Hand-over after the visit to the regional hospital group.

They want a self-driving reception robot: a friendly figure with a head and two arms, on wheels, carrying an information screen and a touch screen. It greets visitors, answers questions, reads body temperature without contact and leads people to their department when the desk is empty.

They buy by open tender, 150 a year. Their own technicians do repairs, so battery, drive wheels and forward sensors must come out with hand tools while the upper body stays together. The tender's ceiling is about US$12,000 each, so we can spend about US$6,000 on making one.

**Size**
- At most 560 mm wide, 660 mm deep, 1,650 mm high and 70 kg.
- Turns round on the spot in a 900 mm aisle.

**Driving**
- 1 m/s on hard indoor floors, 1 in 12 ramps, 8 mm sills.
- Stops within 0.6 m and never drives off a stair.
- Emergency stop to IEC 60947-5-1.

**Power**
- 25.2 V battery, as in their other vehicles; 6 hours at an average of 80 W.
- Docks are ordered separately: two contacts, 156 and 180 mm above the floor, 29.4 V, 4 A.

**Screens (fixed by the tender)**
- 27 inch: glass 642 x 384 mm, VESA 100.
- 15.6 inch touch: glass 384 x 230 mm, VESA 75.
- The whole touch area lies 900 to 1,300 mm above the floor, for wheelchair users too.

**Behaviour and abuse**
- The head turns to the speaker, 40 degrees each way at 60 degrees a second.
- The structure bears 200 N against its foremost edge, and 100 N by hand on the touch screen, on the head, or down on an arm.
- It shouldn't fall when pushed with 100 N, 1.1 m up, from any side.

We have the usual shop for this trade: machining, sheet metal, welding, plastics forming, printing and assembly. Regular suppliers do castings, mouldings, extrusions, forgings, springs, rubber, electronics and painting.

**Design reasoning**

## What the hospital floor asks

I work with 56 kg, or 549 N.

- **Ramp:** 1 in 12 takes 46 N. Pulling away at 0.5 m/s² takes 28 N and rolling about 11 N. That is 85 N, or 3.5 Nm at each of two 165 mm wheels.
- **Ramp's foot:** with supports 190 mm ahead of and behind the drive wheels, the floor under the wheels lies 190 x tan 2.4° = 8 mm too low. At the crest it lies 8 mm too high.
- **Energy:** 6 h x 80 W = 480 Wh.
- **Head push:** 100 N at the very top bends the column with about 125 Nm at its foot.

## Choices of layout

| Choice | Taken | Rejected, and why |
|---|---|---|
| Drive axle | Through the base's centre. The console's corner sweeps 2 x √(198² + 333²) = 775 mm | 130 mm further back: sweeps 1,007 mm in a 900 mm aisle |
| Wheel springing | Both wheels on one swing axle | Rigid: hangs 8 mm off the floor at a ramp's foot. Each wheel sprung alone: a side push leans the robot on the corner casters, 134 mm out, which hold only 549 x 0.134 / 1.1 = 67 N |
| 27 inch screen | Upright | Across: 642 mm of glass in a 560 mm limit |
| Frame | Steel column inside thin shells | Load-bearing shells: hatch and chest openings cut the load path, and ABS creeps under the screens' steady weight |
| Large shells | Vacuum formed | Injection moulded: a large steel tool for each shell is too dear at 150 a year and US$6,000 |

## Base: grip without losing the lidar's level

Six rigidly mounted casters on a 190 mm radius keep the lidar's plane parallel to the floor. The drive wheels trail 140 mm behind a cross shaft, drop 18 mm and rise nearly 10 mm. Two 3 N/mm springs, squeezed 23 mm, give 69 N each. With the axle's own weight each tyre presses with about 110 N.

At the ramp's foot that falls by 8 x 3 = 24 N. Two tyres at a grip of 0.7 then pull 120 N against the 85 N needed. The hub motors are rated at 5 Nm against 3.5, and their 5 Nm holding brakes keep the robot on the ramp.

The console's foot stands 82 mm ahead of the base. The battery and a 20 mm steel segment therefore sit at the rear.

## Console: two faces and a foot that takes the knocks

The large screen leans 12 degrees and the touch screen 30. This puts the touch area between 1,009 and 1,177 mm. Both screens bolt to one 2 mm steel carrier, bent once. Two cheeks bolt it to the column, and two dowels take its weight meanwhile.

The foot leads the robot, so a 5 mm steel bar lies behind it, propped by two 12 mm stays on rubber mounts. At peak torque the motors push 2 x 12 / 0.0825 = 290 N. On a corner, 102 mm outside the stay's socket, that gives 290 x 102 / 208 mm³ = 142 MPa in S235. The brief's 200 N gives 98 MPa there.

## Column and neck

Two 30 x 2.5 mm square tubes leave the middle free for cables and boards. The weakest section is at the stay bolts' holes: 100 N x 1.15 m / 2 tubes / 1.47 cm³ = 39 MPa, against the steel's 235.

The head turns on a hollow aluminium shaft in two 6805 bearings, 36 mm apart. A push of 100 N at the top loads the upper one with about 910 N, against a static rating near 2.6 kN. Reaching 60 degrees a second in 0.2 s needs about 0.1 Nm. The servo gives 1.8 Nm through 24:48 teeth, beside the shaft, so the bore stays free for cables. The drive turns 45 degrees each way, and a pin stops it at 50.

## Materials and processes at 150 a year

| Pieces | Material and process | What it asks of the shape |
|---|---|---|
| Drum, skirt, torso, console shells, plinth | 3 mm ABS, vacuum formed, routed | Draft, round edges, one pull |
| Rear door, hatch, slot liner, cowl | ABS sheet, cut; bent hot where curved | Flat, or curved one way |
| Head shells | ABS, injection moulded | The camera pod is too deep to form. With tools I estimate 60% of the cost of sintered shells |
| Arms | PA6, rotomoulded | Closed and hollow, 4 mm walls |
| Floor plate, column, carrier | S235, cut or sawn; column and carrier welded | Flat blanks, simple bends |
| Deck | 6061 plate, 6 mm, cut | Holes from one side |
| Swing arms, pivot blocks; neck parts | 6061, milled; turned | Paired seats in one set-up |
| Cross shaft | C45, turned and milled | Both flats in one clamping |
| Pivot bushes, pinion | Acetal, turned; the pinion also hobbed | Runs dry |
| Sensor panel, grilles, ear rims | PA12, sintered | No tool |
| Eye rings | Opal resin, printed | No tool |
| Visor; pod window | PC, formed; acrylic, cut | The thermal imager gets its own opening, as acrylic blocks it |

## Bought parts and seeing ahead

I buy the hub wheels, casters, displays, computers, servo, sensors and a 20 Ah pack: 25.2 x 20 = 504 Wh.

The lidar's window, 260 to 276 mm up, looks out between its slot's floor at 258 and the console's foot at 280. Two floor sensors look 570 mm ahead of the leading caster. Braking at 1.2 m/s² takes 0.42 m, and 80 ms of reaction adds 0.08 m. On the level, the 67 N that this takes is within the tyres' grip. Down the ramp it is 67 + 46 = 113 N. Braking also takes load off the trailing wheels, which at a grip of 0.7 leaves about 103 N. Rolling resistance adds only some 11 N, so there is no margin and they may slip there. They need stronger springs, or the robot a lower speed downhill.

## Cables that let things come apart

Power and the buttons' leads climb one upright, the network cable the other. Wheel leads leave through the hollow axles and sink into a notch in the floor plate as the wheels drop. Leads to the door, hatch and front sensors have a spare turn, so each unit comes away before it is unplugged. The head cameras' small plugs pass the neck's 13 mm grommets.

## Building it and mending it

The order is floor plate with casters and axle, deck, column, wheels from below, plinth, drum, stays, skirt, battery, neck, boards, chest with arms, console, back, head.

The battery leaves through the rear door after six door screws and two clamp screws. The front sensors come out on one panel with two screws. The wheels come out downward with the plinth off, so the robot must be raised or laid down. For that it needs, before release, a stand that straps it fast, so that no one reaches under 56 kg held up by hand; where the stand may grip is to be worked out. Their leads are unplugged at the lowered motor controller and, for the brakes, behind the rear door. The lidar's screws are also reached from below, with the plinth and the front caster off.

## Check against the brief

| Target | Verdict |
|---|---|
| 560 x 660 x 1,650 mm | Met: 502 x about 590 x 1,466 mm |
| 70 kg | Met: 56 kg; a tally of the pieces comes nearer 59 |
| 900 mm aisle | Met: 775 mm |
| 1 m/s | Met in the open: 695 degrees a second on 165 mm wheels. Within 1 m of anything it sees, 0.3 m/s, so also along corridor walls and close to a visitor: the buyer is still to be asked whether that will do |
| 1 in 12 ramp, 8 mm sill | Ramp met by calculation at 56 kg, to be worked out again with the weight added against pushes; sill to be tested |
| Stop in 0.6 m | Met by calculation on the level: 0.50 m. Down a ramp: not shown, as the tyres may slip; to be tested once springs or speed are changed |
| Stairs | Forward: to be tested. In reverse, at 0.15 m/s: not yet met, as the rear caster can pass an edge before the cliff sensors see it; they must move outward |
| 6 h at 80 W, 25.2 V | Met when new: 6.3 h, with little left for ageing: below 95% of its capacity the pack falls short. It must be larger, or the buyer must say when packs are replaced. The 80 W is to be tested |
| Dock contacts | Met: strips at 156 and 180 mm |
| Screens, touch height | Met: glass 642 x 384 and 384 x 230 mm, VESA 100 and 75; touch area 1,009 to 1,177 mm |
| Head turn | Met: 45 degrees at 60 degrees a second |
| Greeting, answers, guiding, temperature | The devices are in the model; the functions and the thermal imager's accuracy are to be tested |
| 200 N on the front edge | Bar met: 98 of 235 MPa at a corner; the whole console to be tested |
| 100 N by hand | Column and neck bearings met; head floor, arm fixings and touch screen to be tested |
| 100 N push without falling | **Missed** from behind and from the side, and from ahead when the robot has just backed away; from ahead after driving forward, not shown |
| Emergency stop | Met if the 22 mm button, 1,088 mm up on the back, is bought to that standard |
| Repairs with hand tools | Met for battery and sensor panel; not yet for the wheels, as the stand's grip is to be worked out; the lidar's way out through its slot is to be tested |
| Cost | Not costed: to be worked out from suppliers' prices before release. Formed shells, the moulded head and cut plates serve it |

**Pushes.** From behind, after driving forward, the weight alone can hold at most 549 x 0.157 / 1.1 = 78 N; from the side 549 x 0.19 / 1.1 = 95 N. With the springs' give I expect about 64 and 83 N. From ahead the lever is 223 mm after driving forward, good for 111 N by weight alone, though the robot rocks first, and the springs' give, 14 N from behind, could bring that under 100 N too. After backing away the rear casters have swung inward, which leaves 191 mm and 95 N. Before release, casters and drive wheels must stand further out and more weight must lie low down, within 560 x 660 mm and 70 kg, the edges named below included. Whether that holds 100 N from every side, slantwise too and with the springs' give, has to be worked out, together with grip and braking on the ramp, the floor sensors' lead over the front caster and the cliff sensors' lead over the rear one. That last is only 24 mm now, and a stop from 0.15 m/s takes 21. Until the rear caster has swung round, its wheel even stands 8 mm beyond the sensors, so these must move outward.

**Crashes.** There is no contact bumper. A crash at 1 m/s would bend the foot bar, so the robot slows to 0.3 m/s within 1 m of anything it sees. A leg that it doesn't see could still take the motors' 290 N, so before release the console's foot and the base need pressure-sensitive edges that stop the drives at a touch, clear of the lidar's view and the dock's contacts. They end the push, not the first blow: braking from 1 m/s takes 0.42 m, so the force on a leg is to be measured at that speed.

The model doesn't have these changes yet: its casters, drive wheels and cliff sensors still stand at the old, narrower places, its springs, downhill speed and battery are unchanged, and it lacks the added low weight, the pressure-sensitive edges and the stand for work on the wheels.

design.py (build123d, millimetres) builds the pieces and their assembly, and ends with product, the parts list, where each made piece names the folder of its shop programs. Its other words: bodies: what moves as one, the first standing still; joins: how the copies of a body hold; joints: a tree, each at 0 in the pose drawn; stops: copies that meet at the end of a range; couples: gears, screws, belts and cables; rolls: how it runs on the floor; springs: their two ends; cables: drawn only; order: each copy with the way it comes from, and how far; show: about six seconds of the product at work; along: threaded on before the wire is fixed; yearly: how many are made in a year; spec: the ratings, loads, sizes and flows of such a product; drives: what moves each axis. Part 1 of 4:

FILE: design.py
"""Reception robot: a round two-wheel base, a steel column, formed ABS shells, a two-screen console and a turning head."""

import math
from bisect import bisect
from functools import cache
from itertools import accumulate

from build123d import *


UP = (Align.CENTER, Align.CENTER, Align.MIN)
DOWN = (Align.CENTER, Align.CENTER, Align.MAX)
SIDES = (1, -1)  # left, right
X, Y, Z = Vector(1, 0, 0), Vector(0, 1, 0), Vector(0, 0, 1)
CLEAR = {3: 3.4, 4: 4.5, 5: 5.5, 6: 6.6}  # clearance holes, ISO 273 medium
PITCH = {3: 0.5, 4: 0.7, 5: 0.8, 6: 1}
HEAD_WAY = 11  # lets an M6 head through the near wall of a tube, to bear on the far one
INSERT_HOLE = 4  # M3 heat-set inserts
PILOT = 2.3  # for 2.9 tapping screws
WALL = 3  # formed ABS shells
LEAD_IN = 0.5


def grid(xs, ys):
    return [(x, y) for x in xs for y in ys]


def corners(x, y, x0=0, y0=0):
    return grid((x0 + x, x0 - x), (y0 + y, y0 - y))


def polar(r, degrees, x0=0, y0=0):
    return x0 + r * math.cos(math.radians(degrees)), y0 + r * math.sin(math.radians(degrees))


def tan(degrees):
    return math.tan(math.radians(degrees))


# Running gear
WHEEL_D, WHEEL_W, WHEEL_X, HUB_D, HUB_CORE_R = 165, 48, 190, 128, 52
AXLE_Z, AXLE_D, AXLE_FLAT, AXLE_END = WHEEL_D / 2, 16, 5.5, 118
CASTER_R, CASTER_ANGLES = 190, (270, 225, 315, 90, 135, 45)  # with the drive wheels, an octagon as wide as the plinth allows
CASTERS = [polar(CASTER_R, a) for a in CASTER_ANGLES]
CASTER_SKEW = 15  # the corner casters' plates are turned, so that their screws miss the pivot blocks'
CASTER_H, CASTER_WHEEL_D, CASTER_TRAIL, CASTER_PLATE_T = 68, 50, 16, 3
CASTER_HOLES = corners(23, 23)
# Both drive wheels trail on one swing axle: two arms, clamped on the flats of a cross shaft. So the wheels' whole track holds the body upright.
# The wheels drop 18 and rise 10. At the foot of a 10 degree ramp the floor under them lies 16.6 below the casters' line.
PIVOT_Y, PIVOT_Z, DROOP, LIFT = -140, 100, 7.5, 4
SWING_X, SWING_W, SWING_H, SWING_END, SWING_Z = 143, 34, 32, 26, AXLE_Z + AXLE_FLAT
CAP_W, CAP_L, CAP_H, CAP_GAP, CAP_SCREW_Y = 30, 48, 21, 0.5, 16
PIVOT_W, PIVOT_L, PIVOT_H, PIVOT_SCREW_Y, PIVOT_PLAY = 20, 56, 40, 19, 0.2
BUSH_D, BUSH_BORE, BUSH_COLLAR_D, BUSH_COLLAR_T, BUSH_PRESS = 20, 16.2, 26, 2, 0.1
PIVOT_X = SWING_X - SWING_W / 2 - PIVOT_PLAY - BUSH_COLLAR_T - PIVOT_W / 2
SPRING_D, SPRING_WIRE, SPRING_COILS, SPRING_FREE = 28, 2.5, 8, 106  # 3 N/mm: 69 N as fitted and 14 at full droop; with the axle's weight, 110 N on each tyre
SPRING_POCKET, GUIDE_D, GUIDE_COLLAR = (28.6, 3), 16, (22.4, 8)
BUFFER_D, BUFFER_T = 18, 6

# Chassis
PLATE_Z, PLATE_T, PLATE_R = CASTER_H, 6, 230
PLATE_TOP = PLATE_Z + PLATE_T
DECK_Z, DECK_T, DECK_R = 200, 6, 236
DECK_TOP = DECK_Z + DECK_T
POST_L = DECK_Z - PLATE_TOP
SPRING_Z = SWING_Z + SWING_H - SPRING_POCKET[1]
STANDOFF_D, PILLAR_D = 16, 10
STANDOFFS = [(side * x, y) for x, y in ((100, -180), (105, -45), (143, 62), (104, 188)) for side in SIDES]  # between the casters, and round the column
FLOOR_WINDOWS = [(0, -118, 150, 44), (0, 78, 80, 104)]  # x, y, width, length
LEAD_BEND_R, LEAD_NOTCH_X, LEAD_NOTCH_W = 20, 90, 24  # the wheels' leads bend up from the axles' ends, and sink into a notch of the floor plate as the wheels drop
DECK_WINDOWS = [(0, -100, 80, 64), *((side * 114, -109, 112, 74) for side in SIDES)]
TAP_DEPTH = {4: 10, 6: 15}
WAY_D = 40  # cable ways, with bushings
BATTERY_Y, BATTERY_W, BATTERY_L, BATTERY_H, BATTERY_CORNER = 120, 140, 170, 75, 3
SHEET_T, BEND_R = 2, 2  # all bent metal
TRAY_LIFT, TRAY_WALL, PAD_T = 20, 42, 5  # raised, so that the battery slides straight out over the door's sill
BATTERY_HOLES = grid((50, -50), (40, -62))
WEIGHT_Y, WEIGHT_R, WEIGHT_SCREWS = 135, 226, grid((88, -88), (160,))  # the tray's rear support is a steel segment, which balances the overhanging console
CLAMP_W, CLAMP_H, CLAMP_TONGUE, CLAMP_SCREW_X = 186, 24, (50, 45), 84  # a bar behind the battery, with a tongue over it
FOAM_X, FOAM_SIZE, FOAM_T, FOAM_SQUEEZE = 55, 22, 4, 1.2
DRIVER_Y, DRIVER_SIZE = -36, (150, 97, 31)
DRIVER_HOLES = corners(70, 35, 0, DRIVER_Y)
NAVIGATOR_Y, NAVIGATOR_SIZE = 166, (130, 76, 36)
NAVIGATOR_HOLES = corners(60, 26, 0, NAVIGATOR_Y)
LIDAR_Y, LIDAR_Z, LIDAR_D, LIDAR_HOLES = -175, 237, 76, corners(20, 20)  # its whole window, 23 to 39 up, lies between the slot's floor and the console's foot
SHELF_W, SHELF_L, SHELF_FOOT = 60, 60, 22
SHELF_HOLES = corners(SHELF_W / 2 + 17, 18)
DRIVER_WAY = 9  # in deck and floor plate, under the lidar's screws: it comes out through its slot

# Plinth, drum and lidar slot
PLINTH_Z, PLINTH_TOP, PLINTH_R, PLINTH_DRAFT = 35, 96, 235, 3
PLINTH_HOLES = corners(100, 75)
CASTER_WELL_D, WHEEL_WELL = 84, (54, 168, 16)
DRUM_Z, DRUM_R, DRUM_DRAFT, SEAM_Z = 90, 251, 1.1, 357
DRUM_TOP, DRUM_STEP, DRUM_OPENING_R = 366, 3.5, 211  # the lip under the skirt
SLOT_Z, SLOT_H, SLOT_END = 258, 44, 12.5  # the slot's cutter stops this many degrees short of each side
SLOT_CUTTER_D, SLOT_CUTTER_R = 80, 262
LINER_Y, LIDAR_WELL_D = -14, LIDAR_D + 3
LONG_PILLARS = [polar(222, a) for a in (15, 55, 125, 165)]
SHORT_PILLARS = grid((200, -200), (-24,))
# All that looks ahead sits on one panel on the drum's front, behind the console's foot
SENSOR_Z, SENSOR_PANEL, SENSOR_OPENING, SENSOR_RIM = 232, (234, 40, 10), (204, 32, 10), 1.5
SONAR_D, SONAR_ANGLE, SENSOR_SCREW_ANGLE = 18, 21, 26  # degrees from the front, on each side
DEPTH_Y, DEPTH_SIZE, DEPTH_WINDOW, DEPTH_SCREW_X, DEPTH_SOCKET_X = -244, (90, 28, 25), (66, 20, 6), 39, -38  # the depth camera watches for low things
# Two floor sensors look 570 ahead of the leading caster, into the drive wheels' tracks. A stop from 1 m/s takes 500, with 80 ms to react.
LOOK_ANGLE, LOOK_DOWN, HOOD_D, HOOD_REACH = 14.5, 24, 26, 6.5
DOOR_SENSORS = (16, -16, 0)  # degrees round the door: two sonars that look back, and the dock's infrared receiver
CLIFF_SENSORS = corners(82, 198)  # in the plinth, for creeping and reversing: 80 beyond the corner casters, and a stop from 0.15 m/s takes 21
DOOR_Z, DOOR_W, DOOR_H, DOOR_CORNER, DOOR_OPENING = 220, 232, 252, 8, (196, 240, 10)  # at the back, for battery, fuses and boards
DOOR_SCREWS = grid((25.7, -25.7), (112, 0, -112))  # degrees round the door, and height
PANEL_Y, PANEL_Z, PANEL_SIZE, PANEL_FLANGE, PANEL_BACK = 254.5, 154, (100, 84, 10), 6, 241  # charge panel
STRIP_Z, STRIP_SIZE, STUD_X, STUD_SEAT = (180, 156), (80, 12, 1.5), 28, 244
SWITCH_AT, JACK_AT = (-20, 129), (24, 129)

# Column
AXIS_Y = 52
TUBE, TUBE_WALL, TUBE_CORNER, UPRIGHT_X = 30, 2.5, 5, 80
FOOT_SIZE = (250, 120, 6)
FOOT_HOLES = grid((-110, -40, 40, 110), (45, -45))
FOOT_DOWELS = grid((112, -112), (0,))
COLUMN_Z, COLUMN_TOP, COLUMN_PLATE_T = DECK_TOP + FOOT_SIZE[2], 1130, 4
COLUMN_PLATE_Y = (-38, 72)  # waist and neck plates, from the column's axis
WAIST_W, NECK_PLATE_W = 244, 196
WAIST_HOLES, WAIST_WAYS, WAIST_WINDOW_Y, WAIST_WINDOW = corners(111, 26), grid((40, -40), (42,)), -8, (104, 40, 8)
STAY_Z, STAY_D, STAY_WAY_D = 318, 12, 16
STAYS = grid((UPRIGHT_X, -UPRIGHT_X), (STAY_Z,))
MOUNT_D, MOUNT_L, MOUNT_THREAD = 25, 25, 6
STAY_STUD_L, STAY_STUD_OUT = 16, 5.5  # an M6 stud, locked in the stay's end, screws into the mount
TIE_Z = (520, 830, 1050)
SHELL_POST_L, SHELL_POST_Z = 85, (795, 1088)
SHELL_POSTS = grid((UPRIGHT_X, -UPRIGHT_X), SHELL_POST_Z)
BOLT_Z = (915, 1012)
HANGER_Z, HANGER_L = 963, 50  # two dowels that stand out of the uprights locate the console and take its weight while it is bolted
POWER_Z, POWER_SIZE, POWER_HOLES, BOARD_T, BOARD_LIFT = 292, (176, 140), corners(UPRIGHT_X, 62), 1.6, 10
POWER_PLUGS = dict(battery=(-63, 59), drive=(43, 59), dock=(-73, 36), jack=(-73, 17), switch=(-73, -2), sense=(-82, -22), stop=(79, 51), enable=(78, 41),
                   servo=(48, 12), displays=(48, -18), body=(48, -44), navigator=(48, -56), left_brake=(77, -8), right_brake=(77, -19), release=(77, -30))
FUSE_PEG = (-42, 59)  # locates the main fuse's holder
RACK_W, RACK_SCREW_X, RACK_WAY, RACK_LIFT = 124, 40, (924, 84, 30), 8  # the boards' plate; its cable way's height and size
COMPUTER_Z, COMPUTER_SIZE, COMPUTER_HOLES = 990, (116, 90), corners(53, 40)
# The computer's sockets round its four edges, each with its plug's room: x, y, width, height
COMPUTER_SOCKETS = dict(left_speaker=(-43, -37, 7, 6), microphones=(-30.5, -37, 15, 8), small_video=(-11, -37, 20, 11), large_video=(11, -37, 20, 11), touch=(30.5, -37, 15, 8),
                        right_speaker=(43, -37, 7, 6), ground=(-40, 37, 7, 4), imager=(-9, 37, 15, 8), camera=(9, 37, 15, 8), antennas=(38, 37, 18, 5),
                        navigator=(49, -17, 14, 16), network=(49, 5, 14, 16), supply=(-50, -18, 8, 9), serial=(-50, -4, 6, 10), service=(-50, 15, 8, 15))
BODY_BOARD_Z, BODY_BOARD_SIZE, BODY_BOARD_HOLES = 874, (110, 60), corners(50, 25)
BODY_PLUGS = dict(supply=(-38, -20), computer=(-38, 21), serial=(-20, 21), fan=(-5, 21), servo=(9, 21), eyes=(23, 21), ears=(36, 21))

# Skirt, torso and head, row by row: height, half width, front, back, widest line, fullness ahead of it and behind it
WAIST_Z, WAIST_GAP, COLLAR_Z = 745, 6, 1195
SKIRT = [(340, 249.5, -249.5, 249.5, 0, 2, 2), (364, 246.5, -246.5, 246.5, 0, 2, 2), (384, 241, -239, 242, 1, 2, 2), (450, 213, -188, 218, 14, 2.1, 2.15),
         (550, 181, -124, 190, 32, 2.6, 2.6), (650, 163, -78, 170, 46, 3.5, 3.4), (WAIST_Z, 155, -55, 159, AXIS_Y, 4.3, 4.3)]
TORSO = [(735, 154.5, -54, 158, AXIS_Y, 4.3, 4.3), (820, 153.5, -58, 160, AXIS_Y, 4, 3.8), (930, 153, -61, 161, AXIS_Y, 3.6, 3.3), (1020, 158, -62, 162, AXIS_Y, 3.4, 3.2),
         (1085, 163, -61, 162, AXIS_Y, 3.3, 3.2), (1122, 163, -52, 157, AXIS_Y, 3, 3), (1153, 145, -37, 149, AXIS_Y, 2.6, 2.7), (1175, 110, -27, 139, AXIS_Y, 2.3, 2.4),
         (1186, 85, -24, 132, AXIS_Y, 2.1, 2.1), (1197, 78, -22, 130, AXIS_Y, 2, 2), (1212, 77, -22, 129, AXIS_Y, 2, 2)]
SHOULDER_X, TORSO_DRAFT, TORSO_SEAM = 155, 1.5, 0.5
CHEST_Y, BACK_Y = (AXIS_Y + s * (TUBE / 2 + SHELL_POST_L + WALL) for s in (-1, 1))  # flats for the fixings
SKIRT_OPENING = (202, 122, 6)
HATCH_Z, HATCH_SIZE, HATCH_OPENING, HATCH_HOLES = 945, (150, 210), (110, 180, 12), corners(66, 85)
FAN_UP, FAN_HOLES, STOP_Z, STOP_HOLE = 45, corners(25, 25), 1088, 22.3
INLET_DOWN, PORTS = 26, grid((36, 0, -36), (-72,))  # network, USB and the brakes' release button, in the hatch
HEAD_Z, HEAD_SEAM, HEAD_WALL = 1198, 1295, 3
HEAD = [(HEAD_Z, 66, -22, 116, 48, 2.4, 2), (1207, 87, -44, 131, 48, 2.9, 2.1), (1226, 109, -61, 147, 48, 3.4, 2.2), (1258, 124, -70, 160, 48, 3.7, 2.3),
        (HEAD_SEAM, 129, -72, 164, 48, 3.8, 2.35), (1335, 123, -69, 155, 48, 3.7, 2.3), (1365, 104, -58, 135, 48, 3.2, 2.2), (1384, 78, -38, 110, 46, 2.8, 2.2),
        (1394, 42, -6, 76, 40, 2.4, 2)]
VISOR_Z, VISOR_W, VISOR_H, VISOR_T, VISOR_LEDGE = 1296, 208, 152, 1.5, 6
VISOR_RADII = (330, 220, 56)  # brow and chin, sides, corners
EYE_X, EYE_Z, EYE_D, PUPIL_D, EYE_Y, EYE_SLANT, EYE_L, EYE_GAP = 51, 1310, 58, 46, -70, 5, 20, 8
EAR_Y, EAR_X, EAR_D, EAR_LENS_D, EAR_L = 46, 129, 98, 68, 16
LED_BOARD_D, LED_RING_D, LED_HOLES, LED_WAY = 58, 51, grid((0,), (15, -15)), (11, 0, 8)
LED_PLUGS = grid((-10,), (4.5, -4.5))
# Camera pod, from the front: place, half width, bottom, top, fullness
POD = [(-27, 70, 1340, 1466, 6), (2, 70, 1340, 1461, 5.5), (40, 66, 1340, 1436, 4.4), (80, 57, 1335, 1404, 3.6), (120, 36, 1325, 1368, 3)]
POD_Y, POD_DRAFT, POD_ROOT, POD_FOOT, POD_FLARE = -23, 1.5, 1362, 1412, 0.005  # below its foot the pod flares into the head
POD_BLEND = HEAD_WALL / 2  # rounds the pod's root, and the corner behind its face, so that no notch starts a crack
WINDOW_Z, WINDOW_SIZE, WINDOW_T = 1426, (128, 58, 13), 1.5
IMAGER_X, CAMERA_X, LENS_D, CAMERA_SCREW_X = 28, -28, 12, 14
CAMERA_SIZE, CAMERA_SOCKET = (36, 22, 16), (9.5, 4.5, 4)  # JST GH, 5 poles: its plug is 8.6 over the corners, and passes the neck's 13
BRACKET_Y, BRACKET_TOP, BRACKET_SIZE, BRACKET_SCREWS = -17, 1442, (96, 32, 31), grid((20, -20), (8,))  # width, depth, height

# Left arm, from the shoulder: centre x, y, z, slope of the section, half width, half depth, fullness
ARM = [(162, 54, 1141, 4, 4, 10, 2), (165, 54, 1137, 4, 20, 26, 2.4), (173, 54, 1121, 4, 33, 38, 3), (180, 50, 1088, 6, 33, 44, 3.6), (184, 30, 1012, 14, 28, 42, 3.6),
       (186, 5, 960, 36, 27, 39, 3.6), (187, -42, 928, 64, 26, 35, 3.3), (185, -100, 909, 78, 23, 32, 3), (183, -138, 905, 86, 19, 28, 2.7),
       (182, -152, 905, 88, 12, 19, 2.3), (182, -156, 905, 88, 4, 7, 2)]
ARM_WALL = 4
ARM_SCREWS = [(-16, 1110), (-16, 1068)]  # from the torso's parting, and height
PEG_D, PEG_PLAY, PEG_END = 10, 1, -144  # a peg on the console steadies each hand
PEGS = grid((ARM[-1][0], -ARM[-1][0]), (ARM[-1][2],))
INLAY_X, INLAY_Y, INLAY_Z, INLAY_SLOPE, INLAY_SIZE = 211.8, 41.5, 1026, 65, (122, 11, 1)
INLAY_TAPE = 0.5  # black acrylic foam tape bonds the inlay, and lets the arm swell under it

# Console. Its faces are planes with x across, y up the slope and z toward the visitor.
LEAN_LOW, LEAN_HIGH, CREASE = 12, 30, 693
KINK = LEAN_HIGH - LEAN_LOW
CONSOLE_AT = Pos(0, -328, 310) * Rot(90 - LEAN_LOW, 0, 0)
LOW = Plane.XY
HIGH = Plane(Pos(0, CREASE, 0) * Rot(-KINK, 0, 0))
MITRE = Plane(origin=(0, CREASE, 0), x_dir=(1, 0, 0), z_dir=(0, 1, -tan(KINK / 2)))
FRAME_W, FRAME_FOOT, FRAME_HEAD, FRAME_DEPTH, FRAME_CORNER, FRAME_DRAFT = 396, -25, 242, 24, 14, 2
GLASS_W, GLASS_T, GLASS_CORNER, GLASS_GAP, DISPLAY_T, DISPLAY_W = 384, 3, 8, 0.5, 19, 360
LARGE = dict(face=LOW, y=302, glass=642, active=(336, 598), vesa=100, socket=602)  # VESA MIS-D 100, M4
SMALL = dict(face=HIGH, y=121, glass=230, active=(344, 194), vesa=75, socket=45)  # VESA MIS-D 75, M4
GRILLE_Y, GRILLE_X, GRILLE_H = 655, (51, 176), 36
SPEAKER_X, SPEAKER_SCREW_X, MICROPHONE_SCREW_X = 134, 22, 40
BLOCK_X, BLOCK_H, BLOCK_Y = 187.5, 14, ((50, 300, 575), (40, 200))
FOOT_BLOCK_X, BAR_T, BAR_W, BAR_END_W, BAR_TAPER_X = (55, 165), 5, 50, 24, 110  # the foot takes the knocks, on a steel bar
CARRIER_INSET, CARRIER_BACK = 5, DISPLAY_T + SHEET_T
COVER_DEPTH, COVER_INSET, COVER_FLANGE, COVER_TOE = 42, 3, 17, 55  # the back cover ends above the bar
COVER_SLOT_W, COVER_SLOT_END = 6, 70  # the ribs leave it through two slots
CHEEK_X, CHEEK_Z, CHEEK_FLANGE, RIB_H, RIB_FROM, RIB_BLEND = 97, (890, 1036), 32, 16, -10, 15  # the ribs run down on to the foot bar
CHEEK_WINDOW_Y, CHEEK_WINDOW = -55, (110, 60, 12)
TAB_Y, TAB_L, TAB_PLAY = (100, 340, 635), 20, 0.3  # cheeks and pegs stand in holes of the carrier to be welded, the sockets in holes of the bar
SOCKET_D, SOCKET_L, SOCKET_BORE, SOCKET_DEPTH, SOCKET_FUNNEL, SOCKET_SCREW = 22, 48, 12.3, 30, 2, 11  # takes a stay's end
COWL_W, COWL_Z, COWL_BEND_R, COWL_SCREWS = 200.2, (864, 1056), 5, [(-75, 915), (-75, 1012)]
CHEST_OPENING = (198, 156, 4)

# Neck
NECK_Z = COLUMN_TOP + COLUMN_PLATE_T
BEARING_BORE, BEARING_D, BEARING_W = 25, 37, 7  # 6805
SEAT_D = BEARING_D + 0.01  # H7: the outer rings slide in while the inner ones are pressed on the shaft
HOUSING_D, HOUSING_L, HOUSING_FLANGE_D, HOUSING_FLANGE_T, HOUSING_LIP, HOUSING_BORE = 46, 46, 78, 5, 3, 34
HOUSING_HOLES = [polar(33, a) for a in (45, 135, 225, 315)]
SLEEVE_L = HOUSING_L - HOUSING_LIP - 2 * BEARING_W
SHAFT_Z, SHAFT_BORE, SHAFT_COLLAR_D, SHAFT_FLANGE_D, SHAFT_FLANGE_T, SHAFT_PILOT = 1104, 16, 28.5, 54, 8, (24, 9)
SHAFT_FLAT, HEAD_HOLES, HEAD_PLATE = 11.5, [polar(21, a) for a in (45, 135, 225, 315)], (110, 3)
MODULE, HEAD_TEETH, PINION_TEETH, BACKLASH = 1.5, 48, 24, 0.15
GEAR_Z, GEAR_W, GEAR_HUB_D = 1116, 10, 42
SERVO_Y = MODULE * (HEAD_TEETH + PINION_TEETH) / 2
SERVO_HOLES, HORN_D, HORN_HOLES = grid((16, 28), (8, -8)), 20, grid((7, -7), (0,))
PAN, PAN_STOP, STOP_PIN_R = 45, 50, 24.5


# Sculpted bodies

def smooth(rows, along, count=140):
    """Rows at even steps on curves that pass through the given ones and never overshoot. along: the columns that measure the way."""
    steps = [math.dist([a[i] for i in along], [b[i] for i in along]) for a, b in zip(rows, rows[1:])]
    rates = [[(v - u) / h for u, v in zip(a, b)] for a, b, h in zip(rows, rows[1:], steps)]
    slopes = [rates[0], *([2 * p * q / (p + q) if p * q > 0 else 0 for p, q in zip(a, b)] for a, b in zip(rates, rates[1:])), rates[-1]]
    out = []
    for i in range(count):
        s, k = i * sum(steps) / (count - 1), 0
        while k < len(steps) - 1 and s > steps[k]:
            s, k = s - steps[k], k + 1
        t, h = s / steps[k], steps[k]
        out.append([(1 + 2 * t) * (1 - t) ** 2 * a + t * (1 - t) ** 2 * h * p + t * t * (3 - 2 * t) * b + t * t * (t - 1) * h * q
                    for a, b, p, q in zip(rows[k], rows[k + 1], slopes[k], slopes[k + 1])])
    return out


@cache
def oval(full_above, full_below, count=32):
    """Points round a superellipse of half sizes 1, from the top. Fullness 2 is a circle, 6 nearly a square."""
    points = []
    for k in range(count):
        u, v = polar(1, 90 + 360 * k / count)
        n = full_above if v > 0 else full_below
        r = (abs(u) ** n + abs(v) ** n) ** (-1 / n)
        points.append((r * u, r * v))
    return points


def loop(points):
    return Wire([Edge.make_spline(points, periodic=True, parameters=list(range(len(points) + 1)))])


def level_ring(z, half, front, back, mid, full_front, full_back, draft=0):
    depths = [(u, v * (back - mid if v > 0 else mid - front)) for u, v in oval(full_back, full_front)]
    return [Vector((half - abs(y) * tan(draft)) * u, mid + y, z) for u, y in depths]


def pod_ring(y, half, bottom, top, full):
    heights = [(u, (bottom + top) / 2 - v * (top - bottom) / 2) for u, v in oval(8, full)]
    return [Vector(u * (half + (top - z) * tan(POD_DRAFT) + POD_FLARE * max(min(POD_FOOT, top - 20) - z, 0) ** 2), y, z) for u, z in heights]


def arm_ring(x, y, z, slope, half, depth, full):
    dy, dz = polar(depth, -slope)
    return [Vector(x - half * u, y + dy * v, z + dz * v) for u, v in oval(full, full)]


def lofted(rings, count, wall=0, skip=0, bent=False):
    """The solid through `count` evenly spaced sections of the close rings, or the room one wall inside it, which begins `skip` rings from each end."""
    if wall:
        last, moved = len(rings) - 1, []
        for i in range(skip, last + 1 - skip):
            ring, before, after = rings[i], rings[max(i - 1, 0)], rings[min(i + 1, last)]
            shifts = [(after[k] - before[k]).cross(ring[(k + 1) % len(ring)] - ring[k - 1]).normalized() * wall for k in range(len(ring))]
            if i in (skip, last - skip):  # the ends stay flat
                axis = (ring[6] - ring[0]).cross(ring[12] - ring[0]).normalized()
                mean = sum(s.dot(axis) for s in shifts) / len(shifts)
                shifts = [s + axis * (mean - s.dot(axis)) for s in shifts]
            moved.append([p + s for p, s in zip(ring, shifts)])
        rings = moved
    run = [0, *accumulate(sum((q - p).length for p, q in zip(a, b)) for a, b in zip(rings, rings[1:]))]
    sections = [rings[0]]
    for k in range(1, count - 1):
        i = bisect(run, way := run[-1] * k / (count - 1)) - 1
        sections.append([p + (q - p) * ((way - run[i]) / (run[i + 1] - run[i])) for p, q in zip(rings[i], rings[i + 1])])
    sections.append(rings[-1])
    if not bent:
        return Solid.make_loft([loop(ring) for ring in sections])
    skin = Face.make_surface_from_array_of_points([[*ring, ring[0]] for ring in sections], tol=0.02, min_deg=3)  # a loft twists round a bend
    return Solid(Shell([skin, *(Face(Wire([edge])) for edge in skin.edges() if edge.is_closed)])).fix()


def block(xs=(-400, 400), ys=(-400, 400), zs=(0, 1600)):
    return Solid.make_box(xs[1] - xs[0], ys[1] - ys[0], zs[1] - zs[0], Plane((xs[0], ys[0], zs[0])))


def across_y(y):
    """A plane at y with the robot's x and z, facing forward."""
    return Plane.XZ.offset(-y)


def drill(places, d, depth=None, face=Plane.XY):
    """Holes square to the face, through all or `depth` below it."""
    with BuildSketch(face) as holes:
        with Locations(*places):
            Circle(d / 2)
    extrude(holes.sketch, amount=-(depth or 1000), both=depth is None, mode=Mode.SUBTRACT)


# Base shells

def plinth_body(wall=0, top=PLINTH_TOP):
    with BuildPart() as body:
        with Locations((0, 0, PLINTH_Z + wall)):
            Cone(PLINTH_R - wall + wall * tan(PLINTH_DRAFT), PLINTH_R - wall + (top - PLINTH_Z) * tan(PLINTH_DRAFT), top - PLINTH_Z - wall, align=UP)
        fillet(body.edges().sort_by(Axis.Z)[0], 6 - wall)
    return body.part


def make_plinth():
    room = plinth_body(WALL, PLINTH_TOP + 1)
    with BuildPart() as plinth:
        add(plinth_body())
        add(room, mode=Mode.SUBTRACT)
        with BuildSketch(Plane.XY.offset(PLINTH_Z)):
            with Locations(*CASTERS):
                Circle(CASTER_WELL_D / 2)
            with Locations(*grid((WHEEL_X, -WHEEL_X), (0,))):
                RectangleRounded(*WHEEL_WELL)
        extrude(amount=2 * WALL, mode=Mode.SUBTRACT)
        drill(PLINTH_HOLES, CLEAR[4])
        drill(CLIFF_SENSORS, SONAR_D)
    return plinth.part


def drum_radius(z):
    return DRUM_R - (z - DRUM_Z) * tan(DRUM_DRAFT)


def drum_body(wall=0, bottom=DRUM_Z):
    rim, drop = drum_radius(SEAM_Z) - wall, wall * tan(22.5)
    with BuildPart() as body:
        with BuildSketch(Plane.XZ) as half:
            Polygon((0, bottom), (drum_radius(bottom) - wall, bottom), (rim, SEAM_Z - DRUM_STEP - drop), (rim - DRUM_STEP, SEAM_Z - drop),
                    (rim - DRUM_STEP - 0.3, DRUM_TOP - wall), (0, DRUM_TOP - wall), align=None)
            shoulder_edge, lip_root, top_edge = (half.vertices().filter_by_position(Axis.X, 1, 300).sort_by(Axis.Y)[k] for k in (1, 2, 3))
            fillet(shoulder_edge, 6 - wall)
            fillet(half.vertices().sort_by_distance(lip_root)[0], 2 + wall)
            fillet(half.vertices().sort_by_distance(top_edge)[0], 6 - wall)
        revolve(axis=Axis.Z)
    return body.part.rotate(Axis.Z, 90)


STUDS = grid((STUD_X, -STUD_X), STRIP_Z)
DOOR_R = drum_radius(DOOR_Z + DOOR_H / 2)


def door_crown(z):
    """How far back the middle of the door's inside lies, when its side edges rest on the drum."""
    reach = lambda r: math.sqrt(r ** 2 - (DOOR_W / 2) ** 2)
    return reach(drum_radius(z)) + DOOR_R - reach(DOOR_R) + 0.02


DOOR_AT = Pos(0, door_crown(DOOR_Z), DOOR_Z) * Rot(math.degrees(math.atan2(door_crown(DOOR_Z) - door_crown(DOOR_Z + 100), 100)), 0, 0)
DOOR_PORTS = grid(DOOR_SENSORS, (SENSOR_Z - DOOR_Z,))
DOOR_FACES, PORT_FACES = ([Plane(origin=(*polar(DOOR_R, 90 + a, 0, -DOOR_R), z), z_dir=(*polar(1, 90 + a), 0)) for a, z in places] for places in (DOOR_SCREWS, DOOR_PORTS))
DOOR_FRAMES = [DOOR_AT * face.location for face in DOOR_FACES]
DOOR_WINDOW = [size + 0.8 for size in PANEL_SIZE[:2]] + [PANEL_SIZE[2], PANEL_Z - DOOR_Z]


def door_angle(width):
    return 2 * math.degrees(math.asin(width / 2 / DOOR_R))


def door_patch(width, height, corner, z=0, over=0):
    """A rounded rectangle of the bent sheet."""
    with BuildPart() as patch:
        with BuildSketch(Plane.XZ.rotated((0, 0, 90 - door_angle(width) / 2))):
            with Locations((DOOR_R + WALL / 2, z)):
                Rectangle(WALL + 2 * over, height)
        revolve(axis=Axis.Z, revolution_arc=door_angle(width))
        fillet(patch.edges().sort_by(SortBy.LENGTH)[:4], corner)
    return patch.part.translate((0, -DOOR_R, 0))


def make_door():
    sheet, window = door_patch(DOOR_W, DOOR_H, DOOR_CORNER), door_patch(*DOOR_WINDOW, over=1)
    with BuildPart() as door:
        add(sheet)
        add(window, mode=Mode.SUBTRACT)
        for face in DOOR_FACES:
            drill([(0, 0)], CLEAR[3], WALL + 2, face.offset(WALL + 1))
        for face in PORT_FACES:
            drill([(0, 0)], SONAR_D + 0.2, WALL + 2, face.offset(WALL + 1))
    return door.part


def radial(degrees, z):
    """A plane on the drum's wall, facing outward."""
    return Plane(origin=(*polar(drum_radius(z), degrees), z), x_dir=(*polar(1, degrees + 90), 0), z_dir=(*polar(1, degrees), 0))


def front_pair(degrees, out=WALL):
    """The left and the right plane, so many degrees from the front, on the sensor panel's face."""
    return [radial(270 + side * degrees, SENSOR_Z).offset(out) for side in SIDES]


SONAR_FACES, SENSOR_SCREW_FACES, SENSOR_INSERT_FACES = front_pair(SONAR_ANGLE), front_pair(SENSOR_SCREW_ANGLE), front_pair(SENSOR_SCREW_ANGLE, 0)
HOOD_FACES = [Plane(face.location * Rot(LOOK_DOWN, 0, 0)).offset(HOOD_REACH) for face in front_pair(LOOK_ANGLE)]
DEPTH_FACE, DEPTH_SCREWS = Plane(across_y(DEPTH_Y).location * Pos(0, SENSOR_Z)), grid((DEPTH_SCREW_X, -DEPTH_SCREW_X), (0,))


def front_prism(size, grow=0):
    """A rounded rectangle, drawn through the drum's front at the sensors' height."""
    width, height, corner = size
    with BuildPart() as prism:
        with BuildSketch(DEPTH_FACE):
            RectangleRounded(width + 2 * grow, height + 2 * grow, corner + grow)
        extrude(amount=40, both=True)
    return prism.part


def make_sensor_panel():
    """Two screws free it, and it comes forward with its five sensors."""
    r, wall, room = drum_radius(SENSOR_Z) + WALL, drum_body(), drum_body(WALL)
    flange, pilot, hollow, window = front_prism(SENSOR_PANEL), front_prism(SENSOR_OPENING, -0.3), front_prism(SENSOR_OPENING, -0.3 - SENSOR_RIM), front_prism(DEPTH_WINDOW)
    with BuildPart() as rim:
        add(pilot)
        add(wall, mode=Mode.INTERSECT)
        add([room, hollow], mode=Mode.SUBTRACT)
    with BuildPart() as panel:
        Cylinder(r, DRUM_TOP, rotation=(0, 0, 90), align=UP)
        add(flange, mode=Mode.INTERSECT)
        with Locations(*HOOD_FACES):
            Cylinder(HOOD_D / 2, 16, align=DOWN)
        add(wall, mode=Mode.SUBTRACT)
        add(rim.part)
        with BuildSketch(DEPTH_FACE):  # the depth camera's seat
            Rectangle(DEPTH_SIZE[0], DEPTH_SIZE[1] - 2)
        extrude(until=Until.NEXT)
        add(window, mode=Mode.SUBTRACT)
        drill(DEPTH_SCREWS, CLEAR[3], face=DEPTH_FACE)
        drill(DEPTH_SCREWS, 6.4, 10, DEPTH_FACE.offset(WALL + 10))
        for face in SONAR_FACES + HOOD_FACES:
            drill([(0, 0)], SONAR_D + 0.2, 20, face.offset(1))
        for face in HOOD_FACES:  # room for the sensor's barb
            drill([(0, 0)], SONAR_D + 2, 20, face.offset(-WALL))
        for face in SENSOR_SCREW_FACES:
            drill([(0, 0)], CLEAR[3], WALL + 2, face.offset(1))
    return panel.part


def make_drum():
    room, opening = drum_body(WALL, DRUM_Z - 1), front_prism(SENSOR_OPENING)
    with BuildPart() as drum:
        add(drum_body())
        add(room, mode=Mode.SUBTRACT)
        drill([(0, 0)], 2 * DRUM_OPENING_R)
        drill(LONG_PILLARS, CLEAR[4])
        with BuildSketch(Plane.XY.offset(SLOT_Z)):  # lidar slot
            SlotArc(Edge.make_circle(SLOT_CUTTER_R, start_angle=180 + SLOT_END, end_angle=360 - SLOT_END), SLOT_CUTTER_D)
        extrude(amount=SLOT_H, dir=(0, 0, 1), mode=Mode.SUBTRACT)
        add(opening, mode=Mode.SUBTRACT)
        drill(STAYS, STAY_WAY_D, 40, across_y(-DRUM_R))
        with BuildSketch(across_y(DRUM_R)):
            with Locations((0, DOOR_Z)):
                RectangleRounded(*DOOR_OPENING)
        extrude(amount=40, mode=Mode.SUBTRACT)
        for face in [*map(Plane, DOOR_FRAMES), *SENSOR_INSERT_FACES]:
            drill([(0, 0)], INSERT_HOLE, WALL + 2, face.offset(1))
    return drum.part


LINER_R = [drum_radius(z) - WALL - 0.05 for z in (SLOT_Z, SLOT_Z + SLOT_H + WALL)]  # floor, roof
LINER_W = 2 * math.sqrt(LINER_R[1] ** 2 - LINER_Y ** 2)


def liner_leaf(roof):
    with BuildSketch() as leaf:
        Circle(LINER_R[roof])
        with Locations((0, LINER_Y)):
            Rectangle(LINER_W, DRUM_R, align=(Align.CENTER, Align.MAX), mode=Mode.INTERSECT)
        with Locations(*SHORT_PILLARS):
            Circle((10 if roof else CLEAR[4]) / 2, mode=Mode.SUBTRACT)  # the driver passes through the roof
        if not roof:
            with Locations((0, LIDAR_Y)):
                Circle(LIDAR_WELL_D / 2, mode=Mode.SUBTRACT)
    return leaf.sketch


def make_slot_liner():
    """Floor, back and roof of the lidar slot: one sheet, bent hot. The origin is on the slot's floor."""
    with BuildPart() as liner:
        with BuildSketch(Plane.YZ):
            with Locations((LINER_Y, SLOT_H / 2)):
                Circle(SLOT_H / 2 + WALL)
                Circle(SLOT_H / 2, mode=Mode.SUBTRACT)
                Rectangle(SLOT_H, 2 * SLOT_H, align=(Align.MIN, Align.CENTER), mode=Mode.INTERSECT)
        extrude(amount=LINER_W / 2, both=True)
        extrude(liner_leaf(0), amount=-WALL)
        extrude(Pos(0, 0, SLOT_H) * liner_leaf(1), amount=WALL)
    return liner.part


# Skirt and torso

@cache
def skirt_body(wall=0):
    rings = [level_ring(*row) for row in smooth(SKIRT, (0, 1))]
    with BuildPart() as body:
        add(lofted(rings, 34, wall))
        if wall:
            split(bisect_by=Plane.XY.offset(WAIST_Z - wall), keep=Keep.BOTTOM)
        fillet(body.faces().sort_by(Axis.Z)[-1].edges(), 6 - wall)
    return body.part


SKIRT_OPENING_Y = AXIS_Y + sum(COLUMN_PLATE_Y) / 2
SKIRT_HOLES = [(x, AXIS_Y + y) for x, y in WAIST_HOLES]


def make_skirt():
    with BuildPart() as skirt:
        add(skirt_body())
        split(bisect_by=Plane.XY.offset(SEAM_Z))
        add(skirt_body(WALL), mode=Mode.SUBTRACT)
        with BuildSketch(Plane.XY.offset(WAIST_Z)):
            with Locations((0, SKIRT_OPENING_Y)):
                RectangleRounded(*SKIRT_OPENING)
            with Locations(*SKIRT_HOLES):
                Circle(CLEAR[4] / 2)
        extrude(amount=-2 * WALL, mode=Mode.SUBTRACT)
    return skirt.part


def torso_flats(wall=0):
    """The flats of chest, back and shoulders; the shoulders' have draft from the parting."""
    left = [(SHOULDER_X - wall - abs(y - AXIS_Y) * tan(TORSO_DRAFT), y) for y in (CHEST_Y + wall, AXIS_Y, BACK_Y - wall)]
    with BuildPart() as flats:
        with BuildSketch(Plane.XY.offset(SEAM_Z)):
            Polygon(*left, *[(-x, y) for x, y in left[::-1]], align=None)
        extrude(amount=1000)
    return flats.part


def shoulder(side):
    """The flat that an arm is screwed to, facing outward, with x toward the back (on the right arm: the front) and y up."""
    out = Vector(side, -tan(TORSO_DRAFT), 0).normalized()
    return Plane(origin=(side * SHOULDER_X, AXIS_Y, 0), x_dir=Vector(0, 0, 1).cross(out), z_dir=out)


@cache
def torso_body(wall=0):
    return lofted([level_ring(*row, TORSO_DRAFT) for row in smooth(TORSO, (0, 1))], 52, wall) & torso_flats(wall)


def torso_half(ys):
    with BuildPart() as half:
        add(torso_body())
        add(block(ys=ys, zs=(WAIST_Z + WAIST_GAP, COLLAR_Z)), mode=Mode.INTERSECT)
        add(torso_body(WALL), mode=Mode.SUBTRACT)
        drill(SHELL_POSTS, CLEAR[4], face=Plane.XZ)
    return half.part


def make_torso_front():
    with BuildPart() as front:
        add(torso_half((-200, AXIS_Y - TORSO_SEAM / 2)))
        with BuildSketch(across_y(CHEST_Y)):
            with Locations((0, sum(CHEEK_Z) / 2)):
                RectangleRounded(*CHEST_OPENING)
        extrude(amount=20, both=True, mode=Mode.SUBTRACT)
        for side in SIDES:
            drill([(side * y, z) for y, z in ARM_SCREWS], CLEAR[4], 10, shoulder(side).offset(1))
    return front.part


HATCH_SCREWS = [(x, HATCH_Z + z) for x, z in HATCH_HOLES]


def make_torso_back():
    with BuildPart() as back:
        add(torso_half((AXIS_Y + TORSO_SEAM / 2, 200)))
        with BuildSketch(across_y(BACK_Y)):
            with Locations((0, HATCH_Z)):
                RectangleRounded(*HATCH_OPENING)
            with Locations((0, STOP_Z)):
                Circle(STOP_HOLE / 2)  # IEC 60947-5-1, 22 mm
            with Locations(*HATCH_SCREWS):
                Circle(CLEAR[3] / 2)
        extrude(amount=10, both=True, mode=Mode.SUBTRACT)
    return back.part


def hatch_outline():
    with BuildSketch() as outline:
        RectangleRounded(*HATCH_SIZE, 12)
        with Locations(*HATCH_HOLES):
            Circle(CLEAR[3] / 2, mode=Mode.SUBTRACT)
        with Locations(*PORTS):
            Circle(STOP_HOLE / 2, mode=Mode.SUBTRACT)  # IEC 60947-5-1, 22 mm
        with Locations((0, FAN_UP)):
            with Locations(*FAN_HOLES):
                Circle(CLEAR[4] / 2, mode=Mode.SUBTRACT)
            with GridLocations(0, 8, 1, 5):  # air out
                SlotOverall(52, 4.5, mode=Mode.SUBTRACT)
        with Locations((0, -INLET_DOWN)):
            with GridLocations(0, 8, 1, 7):  # air in
                SlotOverall(84, 4.5, mode=Mode.SUBTRACT)
    return outline.sketch


def flat_piece(outline, thickness):
    with BuildPart() as piece:
        extrude(outline, amount=thickness)
    return piece.part


def make_hatch():
    return flat_piece(hatch_outline(), WALL)


# Arms

@cache
def arm_body(wall=0):
    return lofted([arm_ring(*row) for row in smooth(ARM, (0, 1, 2, 4, 5))], 36, wall, skip=1, bent=True)


def inlay_face(side):
    """The floor of the recess in an upper arm."""
    return Plane(origin=(side * INLAY_X, INLAY_Y, INLAY_Z), x_dir=(0, *polar(1, INLAY_SLOPE)), z_dir=side * X)


def inlay_outline(play=0):
    with BuildSketch() as outline:
        SlotOverall(INLAY_SIZE[0] + 2 * play, INLAY_SIZE[1] + 2 * play)
    return outline.sketch


def make_arm_inlay():
    return flat_piece(inlay_outline(), INLAY_SIZE[2])


def make_inlay_tape():
    return flat_piece(inlay_outline(), INLAY_TAPE)


@cache
def arm_solid(wall=0):
    """The arm with its flat root and the inlay's recess, or the room inside it."""
    root, recess = torso_flats(-wall), inlay_face(1).offset(-wall) * inlay_outline(0.3 + 0.55 * wall)
    with BuildPart() as arm:
        add(arm_body(wall))
        add(root, mode=Mode.SUBTRACT)
        add(block((0, SHOULDER_X + 0.2 + wall), (AXIS_Y + 1, 200)), mode=Mode.SUBTRACT)  # the back shell slides past
        extrude(recess, amount=10, mode=Mode.SUBTRACT)
    return arm.part


@cache
def make_left_arm():
    outside, room = arm_solid(), arm_solid(ARM_WALL)
    with BuildPart() as arm:
        add(outside)
        add(room, mode=Mode.SUBTRACT)
        drill(ARM_SCREWS, 5, ARM_WALL + 2, shoulder(1).offset(ARM_WALL + 1))  # for M4 inserts
        drill(PEGS[:1], PEG_D + 2 * PEG_PLAY, 10, across_y(ARM[-1][1] - 1))
    return arm.part


def mirrored(part):
    with BuildPart() as other:
        mirror(part, about=Plane.YZ)
    return other.part


def make_right_arm():
    return mirrored(make_left_arm())


# Head

@cache
def head_body(wall=0):
    return lofted([level_ring(*row) for row in smooth(HEAD, (0, 1), 80)], 24, wall)


def pod_body(wall=0):
    return lofted([pod_ring(*row) for row in smooth(POD, (0,), 40)], 12, wall)


def visor_outline(grow=0):
    brow, side, corner = VISOR_RADII
    with BuildSketch() as outline:
        Rectangle(2 * VISOR_W, 2 * VISOR_H)
        for s in SIDES:
            for centre, r in (((0, s * (brow - VISOR_H / 2)), brow), ((s * (side - VISOR_W / 2), 0), side)):
                add(Face(Wire([Edge.make_circle(r + grow, Plane(centre, x_dir=Vector(centre).normalized()))])), mode=Mode.INTERSECT)
        fillet(outline.vertices(), corner + grow)
    return outline.sketch


def visor_prism(grow=0):
    with BuildPart() as prism:
        extrude(across_y(-10) * Pos(0, VISOR_Z) * visor_outline(grow), amount=100)
    return prism.part


def ear_face(side):
    """The floor of an ear's pocket, facing outward, with y up."""
    return Plane(origin=(side * (EAR_X - EAR_L), EAR_Y, HEAD_SEAM), x_dir=(0, side, 0), z_dir=(side, 0, 0))


WINDOW_FACE = Plane(origin=(0, POD_Y, WINDOW_Z), x_dir=X, z_dir=(0, -1, tan(POD_DRAFT)))
EAR_RIB_W = 42


def blended(head, pod, radius):
    """The head with the pod on it, rounded where the two meet."""
    with BuildPart() as both:
        add(head)
        add(pod)
        fillet(both.edges(Select.NEW), radius)
    return both.part


@cache
def head_outside():
    with BuildPart() as pod:
        add(pod_body())
        split(bisect_by=WINDOW_FACE, keep=Keep.BOTTOM)
        split(bisect_by=Plane.XY.offset(POD_ROOT))
        fillet(pod.faces().sort_by(Axis.Y)[0].edges().filter_by(GeomType.BSPLINE), 3)
    return blended(head_body(), pod.part, POD_BLEND)


def ear_rib(side):
    """Stands from the seam to each shell's wall, and takes the ear's screws."""
    with BuildPart() as rib:
        for z in (-80, 0, 80):
            with BuildSketch(Plane.XY.offset(HEAD_SEAM + z)):
                inner, outer = EAR_X - EAR_L - 2.6 - abs(z) * tan(0.6), EAR_X - EAR_L + 0.1 + abs(z) * tan(0.52)
                with Locations((side * (inner + outer) / 2, EAR_Y)):
                    Rectangle(outer - inner, EAR_RIB_W + 2 * abs(z) * tan(1.5))
        loft(ruled=True)
    return rib.part


@cache
def head_room():
    ribs = [ear_rib(side) for side in SIDES]
    with BuildPart() as pod_room:
        add(pod_body(HEAD_WALL))
        split(bisect_by=WINDOW_FACE.offset(-HEAD_WALL), keep=Keep.BOTTOM)
        add(block(ys=(-100, 105), zs=(POD_ROOT + 2, 1500)), mode=Mode.INTERSECT)
        fillet(pod_room.faces().sort_by(Axis.Y)[0].edges().filter_by(GeomType.BSPLINE), POD_BLEND)
    hollow = blended(head_body(HEAD_WALL), pod_room.part, POD_BLEND + HEAD_WALL)
    with BuildPart() as bosses:
        with Locations(*[(x, y, BRACKET_TOP) for x, y in BRACKET_SCREWS]):
            Cone(2.8, 3.2, 25, align=UP)
            Cone(PILOT / 2 + 0.06, PILOT / 2 - 0.06, 10, align=UP, mode=Mode.SUBTRACT)
    with BuildPart() as room:
        add(hollow)
        split(bisect_by=Plane.XY.offset(HEAD_Z + HEAD_WALL))
        add([*ribs, bosses.part], mode=Mode.SUBTRACT)
    return room.part


def visor_seat():
    """The visor's recess, and the opening within its ledge."""
    return visor_prism(0.3) - head_body(VISOR_T + 0.1) + (visor_prism(-VISOR_LEDGE) - head_body(HEAD_WALL + 1))


def window_seat():
    with BuildPart() as seat:
        with BuildSketch(WINDOW_FACE.offset(-WINDOW_T)):
            RectangleRounded(*(size + 0.4 for size in WINDOW_SIZE))
        extrude(amount=130)
        with BuildSketch(WINDOW_FACE):
            RectangleRounded(WINDOW_SIZE[0] - 10, WINDOW_SIZE[1] - 10, WINDOW_SIZE[2] - 5)
        extrude(amount=-HEAD_WALL - 1)
    return seat.part


def ear_seat(side):
    with BuildPart() as seat:
        with Locations(ear_face(side)):
            Cylinder(EAR_D / 2 + 0.2, 100, align=UP)
            with Locations(*LED_HOLES):
                Cylinder(INSERT_HOLE / 2, 5, align=DOWN)
            with Locations(LED_WAY[:2]):
                Cylinder(LED_WAY[2] / 2 + 1, 5, align=DOWN)
    return seat.part


def lap(top):
    """Round the back of the seam: the rebate in the top shell, or the tongue on the bottom one."""
    z, half, front, back, *rest = next(row for row in HEAD if row[0] == HEAD_SEAM)
    rim = lambda inset: Face(loop(level_ring(z, half - inset, front + inset, back - inset, *rest)))
    with BuildPart() as band:
        extrude(rim(1.5 - 0.2 * top), amount=2.6 + 0.3 * top, dir=Z)
        extrude(rim(5 if top else HEAD_WALL - 0.2), amount=4, both=True, mode=Mode.SUBTRACT)
        add(block(ys=(EAR_Y + EAR_D / 2 + 10 - top, 200)), mode=Mode.INTERSECT)
    return band.part


def neck_holes():
    with BuildPart() as pins:
        with Locations((0, AXIS_Y, HEAD_Z)):
            Cylinder(SHAFT_PILOT[0] / 2 + 0.2, HEAD_WALL, align=UP)
            with Locations(*HEAD_HOLES):
                Cylinder(CLEAR[4] / 2, HEAD_WALL, align=UP)
    return pins.part

@cache
def head_shell():
    """The whole hollow head, before it is parted at the seam."""
    outside, room, seats = head_outside(), head_room(), [visor_seat(), window_seat(), *map(ear_seat, SIDES), neck_holes()]
    with BuildPart() as head:
        add(outside)
        for cut in (room, *seats):
            add(cut, mode=Mode.SUBTRACT)
    return head.part


def make_head_top():
    shell, rebate = head_shell(), lap(True)
    with BuildPart() as top:
        add(shell)
        split(bisect_by=Plane.XY.offset(HEAD_SEAM))
        add(rebate, mode=Mode.SUBTRACT)
    return top.part


def make_head_bottom():
    shell, tongue = head_shell(), lap(False)
    with BuildPart() as bottom:
        add(shell)
        split(bisect_by=Plane.XY.offset(HEAD_SEAM), keep=Keep.BOTTOM)
        add(tongue)
    return bottom.part


CAMERA_FACE = across_y(BRACKET_Y).location * Pos(0, WINDOW_Z)
CAMERAS = grid((IMAGER_X, CAMERA_X), (0,))
CAMERA_SCREWS = [(x + s * CAMERA_SCREW_X, y) for x, y in CAMERAS for s in SIDES]


def make_camera_bracket():
    width, depth, height = BRACKET_SIZE
    with BuildPart() as bracket:
        with BuildSketch(Plane.YZ) as section:
            with Locations((BRACKET_Y, BRACKET_TOP)):
                Rectangle(depth, height, align=(Align.MIN, Align.MAX))
                with Locations((SHEET_T, -SHEET_T)):
                    Rectangle(depth, height, align=(Align.MIN, Align.MAX), mode=Mode.SUBTRACT)
            for inset, r in ((0, BEND_R + SHEET_T), (SHEET_T, BEND_R)):
                fillet(section.vertices().sort_by_distance((BRACKET_Y + inset, BRACKET_TOP - inset))[0], r)
        extrude(amount=width / 2, both=True)
        drill(BRACKET_SCREWS, CLEAR[3], SHEET_T, Plane.XY.offset(BRACKET_TOP))
        drill(CAMERAS, LENS_D + 1, face=Plane(CAMERA_FACE))
        drill(CAMERA_SCREWS, CLEAR[3], face=Plane(CAMERA_FACE))
    return bracket.part


EYES = grid((EYE_X, -EYE_X), (EYE_Z,))


def make_visor():
    with BuildPart() as visor:
        add(visor_prism())
        add(head_body(), mode=Mode.INTERSECT)
        add(head_body(VISOR_T), mode=Mode.SUBTRACT)
        drill(EYES, EYE_D + 0.2, face=Plane.XZ)
    return visor.part


EYE_FRONT = Plane(Pos(0, 0, EYE_L) * Rot(0, EYE_SLANT, 0))


def make_eye_ring():
    """An opal light guide, which takes the LEDs' light through the visor."""
    with BuildPart() as ring:
        with Locations((0, 0, EYE_GAP)):
            Cylinder(EYE_D / 2, EYE_L, align=UP)
        split(bisect_by=EYE_FRONT, keep=Keep.BOTTOM)
        drill([(0, 0)], PUPIL_D + 0.2)
    return ring.part


def make_pupil():
    with BuildPart() as pupil:
        with Locations((0, 0, EYE_GAP)):
            Cylinder(PUPIL_D / 2, EYE_L, align=UP)
        split(bisect_by=EYE_FRONT, keep=Keep.BOTTOM)
        drill([(0, 0)], PUPIL_D - 4, EYE_L, Plane.XY.offset(EYE_L - 4.5))
        with Locations(*LED_HOLES):
            Cylinder(3.2, EYE_L - 4, align=UP)
        drill(LED_HOLES, PILOT, EYE_L, Plane.XY.offset(EYE_L - 3))
    return pupil.part


EAR_FLOOR, EAR_LENS_T = 2, 2


def make_ear_rim():
    with BuildPart() as rim:
        Cylinder(EAR_D / 2, EAR_L, align=UP)
        fillet(rim.edges().sort_by(Axis.Z)[-1], 2)
        face = Plane.XY.offset(EAR_L)
        drill([(0, 0)], EAR_LENS_D - 5, EAR_L - EAR_FLOOR, face)
        drill([(0, 0)], EAR_LENS_D + 0.2, EAR_LENS_T, face)
        with BuildSketch():  # cored from behind
            Circle(EAR_D / 2 - 2.5)
            Circle(EAR_LENS_D / 2 + 2, mode=Mode.SUBTRACT)
        extrude(amount=EAR_L - 2.5, mode=Mode.SUBTRACT)
        drill(LED_HOLES, CLEAR[3])
        drill([LED_WAY[:2]], LED_WAY[2] + 2)
    return rim.part


def ear_lens_outline():
    with BuildSketch() as outline:
        Circle(EAR_LENS_D / 2)
    return outline.sketch


def make_ear_lens():
    return flat_piece(ear_lens_outline(), EAR_LENS_T)


def window_outline():
    with BuildSketch() as outline:
        RectangleRounded(*WINDOW_SIZE)
        with Locations((IMAGER_X, 0)):  # acrylic is opaque to the imager
            Circle(LENS_D / 2 + 0.5, mode=Mode.SUBTRACT)
    return outline.sketch


def make_pod_window():
    return flat_piece(window_outline(), WINDOW_T)


# Console

def console_body(levels, corner=FRAME_CORNER, square_at=None, toe=0):
    """A body that follows the console's two faces. levels: (depth, inset from the frame's outline) at its front and its back.
    The head end leans out by the kink, so that it leaves the tool, unless it is cut square at a given depth. toe: how much shorter it is at the foot."""
    halves = []
    for face, keep in ((LOW, Keep.BOTTOM), (HIGH, Keep.TOP)):
        with BuildPart() as half:
            for depth, inset in levels:
                foot, head = (FRAME_FOOT + toe + inset, CREASE + 60) if face is LOW else (-60, FRAME_HEAD - inset + (square_at or depth) * tan(KINK))
                with BuildSketch(face.offset(-depth)):
                    with Locations((0, (foot + head) / 2)):
                        RectangleRounded(FRAME_W - 2 * inset, head - foot, corner - inset)
            loft(ruled=True)
            split(bisect_by=MITRE, keep=keep)
        halves.append(half.part)
    return halves[0] + halves[1]


def edges_at(body, depth):
    """The edges that lie at that depth behind the console's faces."""
    behind = lambda point: min(-face.to_local_coords(point).Z for face in (LOW, HIGH))
    return [edge for edge in body.edges() if all(abs(behind(edge.position_at(t)) - depth) < 0.3 for t in (0, 0.5, 1))]


def rounded_at(body, depth, crease_r, edge_r):
    """Rounds the crease of a console body at that depth, and then the edges round it."""
    with BuildPart() as part:
        add(body)
        across = lambda edge: abs(edge.center().X) < 1 and abs(edge.center().Y - CREASE) < 20
        if crease_r:
            fillet([e for e in edges_at(part.part, depth) if across(e)], crease_r)
        fillet([e for e in edges_at(part.part, depth) if not across(e)], edge_r)
    return part.part


def frame_body(wall=0, depth=FRAME_DEPTH):
    return rounded_at(console_body([(d, wall - d * tan(FRAME_DRAFT)) for d in (wall, depth)]), wall, 20 - wall, 4.8 - wall)


def glass_outline(display, grow=0):
    with BuildSketch() as outline:
        with Locations((0, display["y"])):
            RectangleRounded(GLASS_W + 2 * grow, display["glass"] + 2 * grow, GLASS_CORNER + grow)
    return outline.sketch


def grille_outline(grow=0):
    """The left grille: round at its outer end, nearly square at its inner one."""
    with BuildSketch() as outline:
        with Locations((sum(GRILLE_X) / 2, GRILLE_Y)):
            Rectangle(GRILLE_X[1] - GRILLE_X[0] + 2 * grow, GRILLE_H + 2 * grow)
        fillet(outline.vertices().group_by(Axis.X)[-1], GRILLE_H / 2 - 1 + grow)
        fillet(outline.vertices().group_by(Axis.X)[0], 3.3 + grow)  # a router's corner
    return outline.sketch


GRILLE_TURN = Pos(0, 2 * GRILLE_Y) * Rot(0, 0, 180)  # from the left grille's place to the right one's


def make_console_frame():
    room = frame_body(WALL, FRAME_DEPTH + 1)
    with BuildPart() as frame:
        add(frame_body())
        add(room, mode=Mode.SUBTRACT)
        for display in (LARGE, SMALL):
            extrude(display["face"] * glass_outline(display, GLASS_GAP), amount=WALL + 1, both=True, mode=Mode.SUBTRACT)
        for place in (Pos(), GRILLE_TURN):
            extrude(place * grille_outline(0.2), amount=WALL + 1, both=True, mode=Mode.SUBTRACT)
    return frame.part


def make_grille():
    with BuildPart() as grille:
        extrude(grille_outline(), amount=-WALL)
        extrude(Pos(0, 0, -WALL) * grille_outline(4), amount=-1.2)
        with BuildSketch():
            with Locations((sum(GRILLE_X) / 2 - 2, GRILLE_Y)):
                with GridLocations(6, 6, 19, 5):
                    Circle(1.25)
        extrude(amount=-5, mode=Mode.SUBTRACT)
    return grille.part


def cover_body(wall=0):
    """The console's back as a solid: a wide plate, and a bulge with sides at 45 degrees."""
    start = COVER_INSET + COVER_FLANGE + wall * tan(22.5)
    bulge = console_body([(FRAME_DEPTH - wall - 1, start - 1), (COVER_DEPTH - wall, start + COVER_DEPTH - FRAME_DEPTH)], 56, FRAME_DEPTH, COVER_TOE)
    with BuildPart() as body:
        add([rounded_at(bulge, COVER_DEPTH - wall, 0, 8 - wall), console_body([(-wall, -70 - wall), (FRAME_DEPTH - wall, -70 - wall)], square_at=FRAME_DEPTH)])
        root = [edge for edge in edges_at(body.part, FRAME_DEPTH - wall) if max(abs(v.X) for v in edge.vertices()) < FRAME_W / 2 and -20 < edge.center().Y < CREASE + FRAME_HEAD]
        fillet(root, 4 + wall)
    return body.part


def on_console(face, depth, z):
    """How far up that face, at that depth behind it, the height z above the floor lies."""
    plane = Plane(CONSOLE_AT * face.offset(-depth).location)
    return (z - plane.origin.Z) / plane.y_dir.Z


def console_point(face, depth, up):
    """The robot's y and z of a point behind a face of the console."""
    p = (CONSOLE_AT * face.location * Pos(0, up, -depth)).position
    return p.Y, p.Z


FOOT_SCREWS = [(side * x, FRAME_FOOT + FRAME_W / 2 - BLOCK_X) for x in FOOT_BLOCK_X for side in SIDES]  # their blocks take a knock on the frame straight to the bar
SIDE_BLOCKS = [(face, x, y) for face, ys in zip((LOW, HIGH), BLOCK_Y) for x, y in grid((BLOCK_X, -BLOCK_X), ys)]
BLOCKS = [(LOW, x, y) for x, y in FOOT_SCREWS] + SIDE_BLOCKS
COVER_OPENING = (CHEST_OPENING[0], on_console(LOW, COVER_DEPTH, CHEEK_Z[0] - 14), CREASE + 72, 4)  # width, from, to, corner
RIB_XS = [side * (CHEEK_X - SHEET_T / 2) for side in SIDES]
COVER_PEGS, COVER_PEG_D = [(x, on_console(LOW, FRAME_DEPTH, z)) for x, z in PEGS], PEG_D + 5
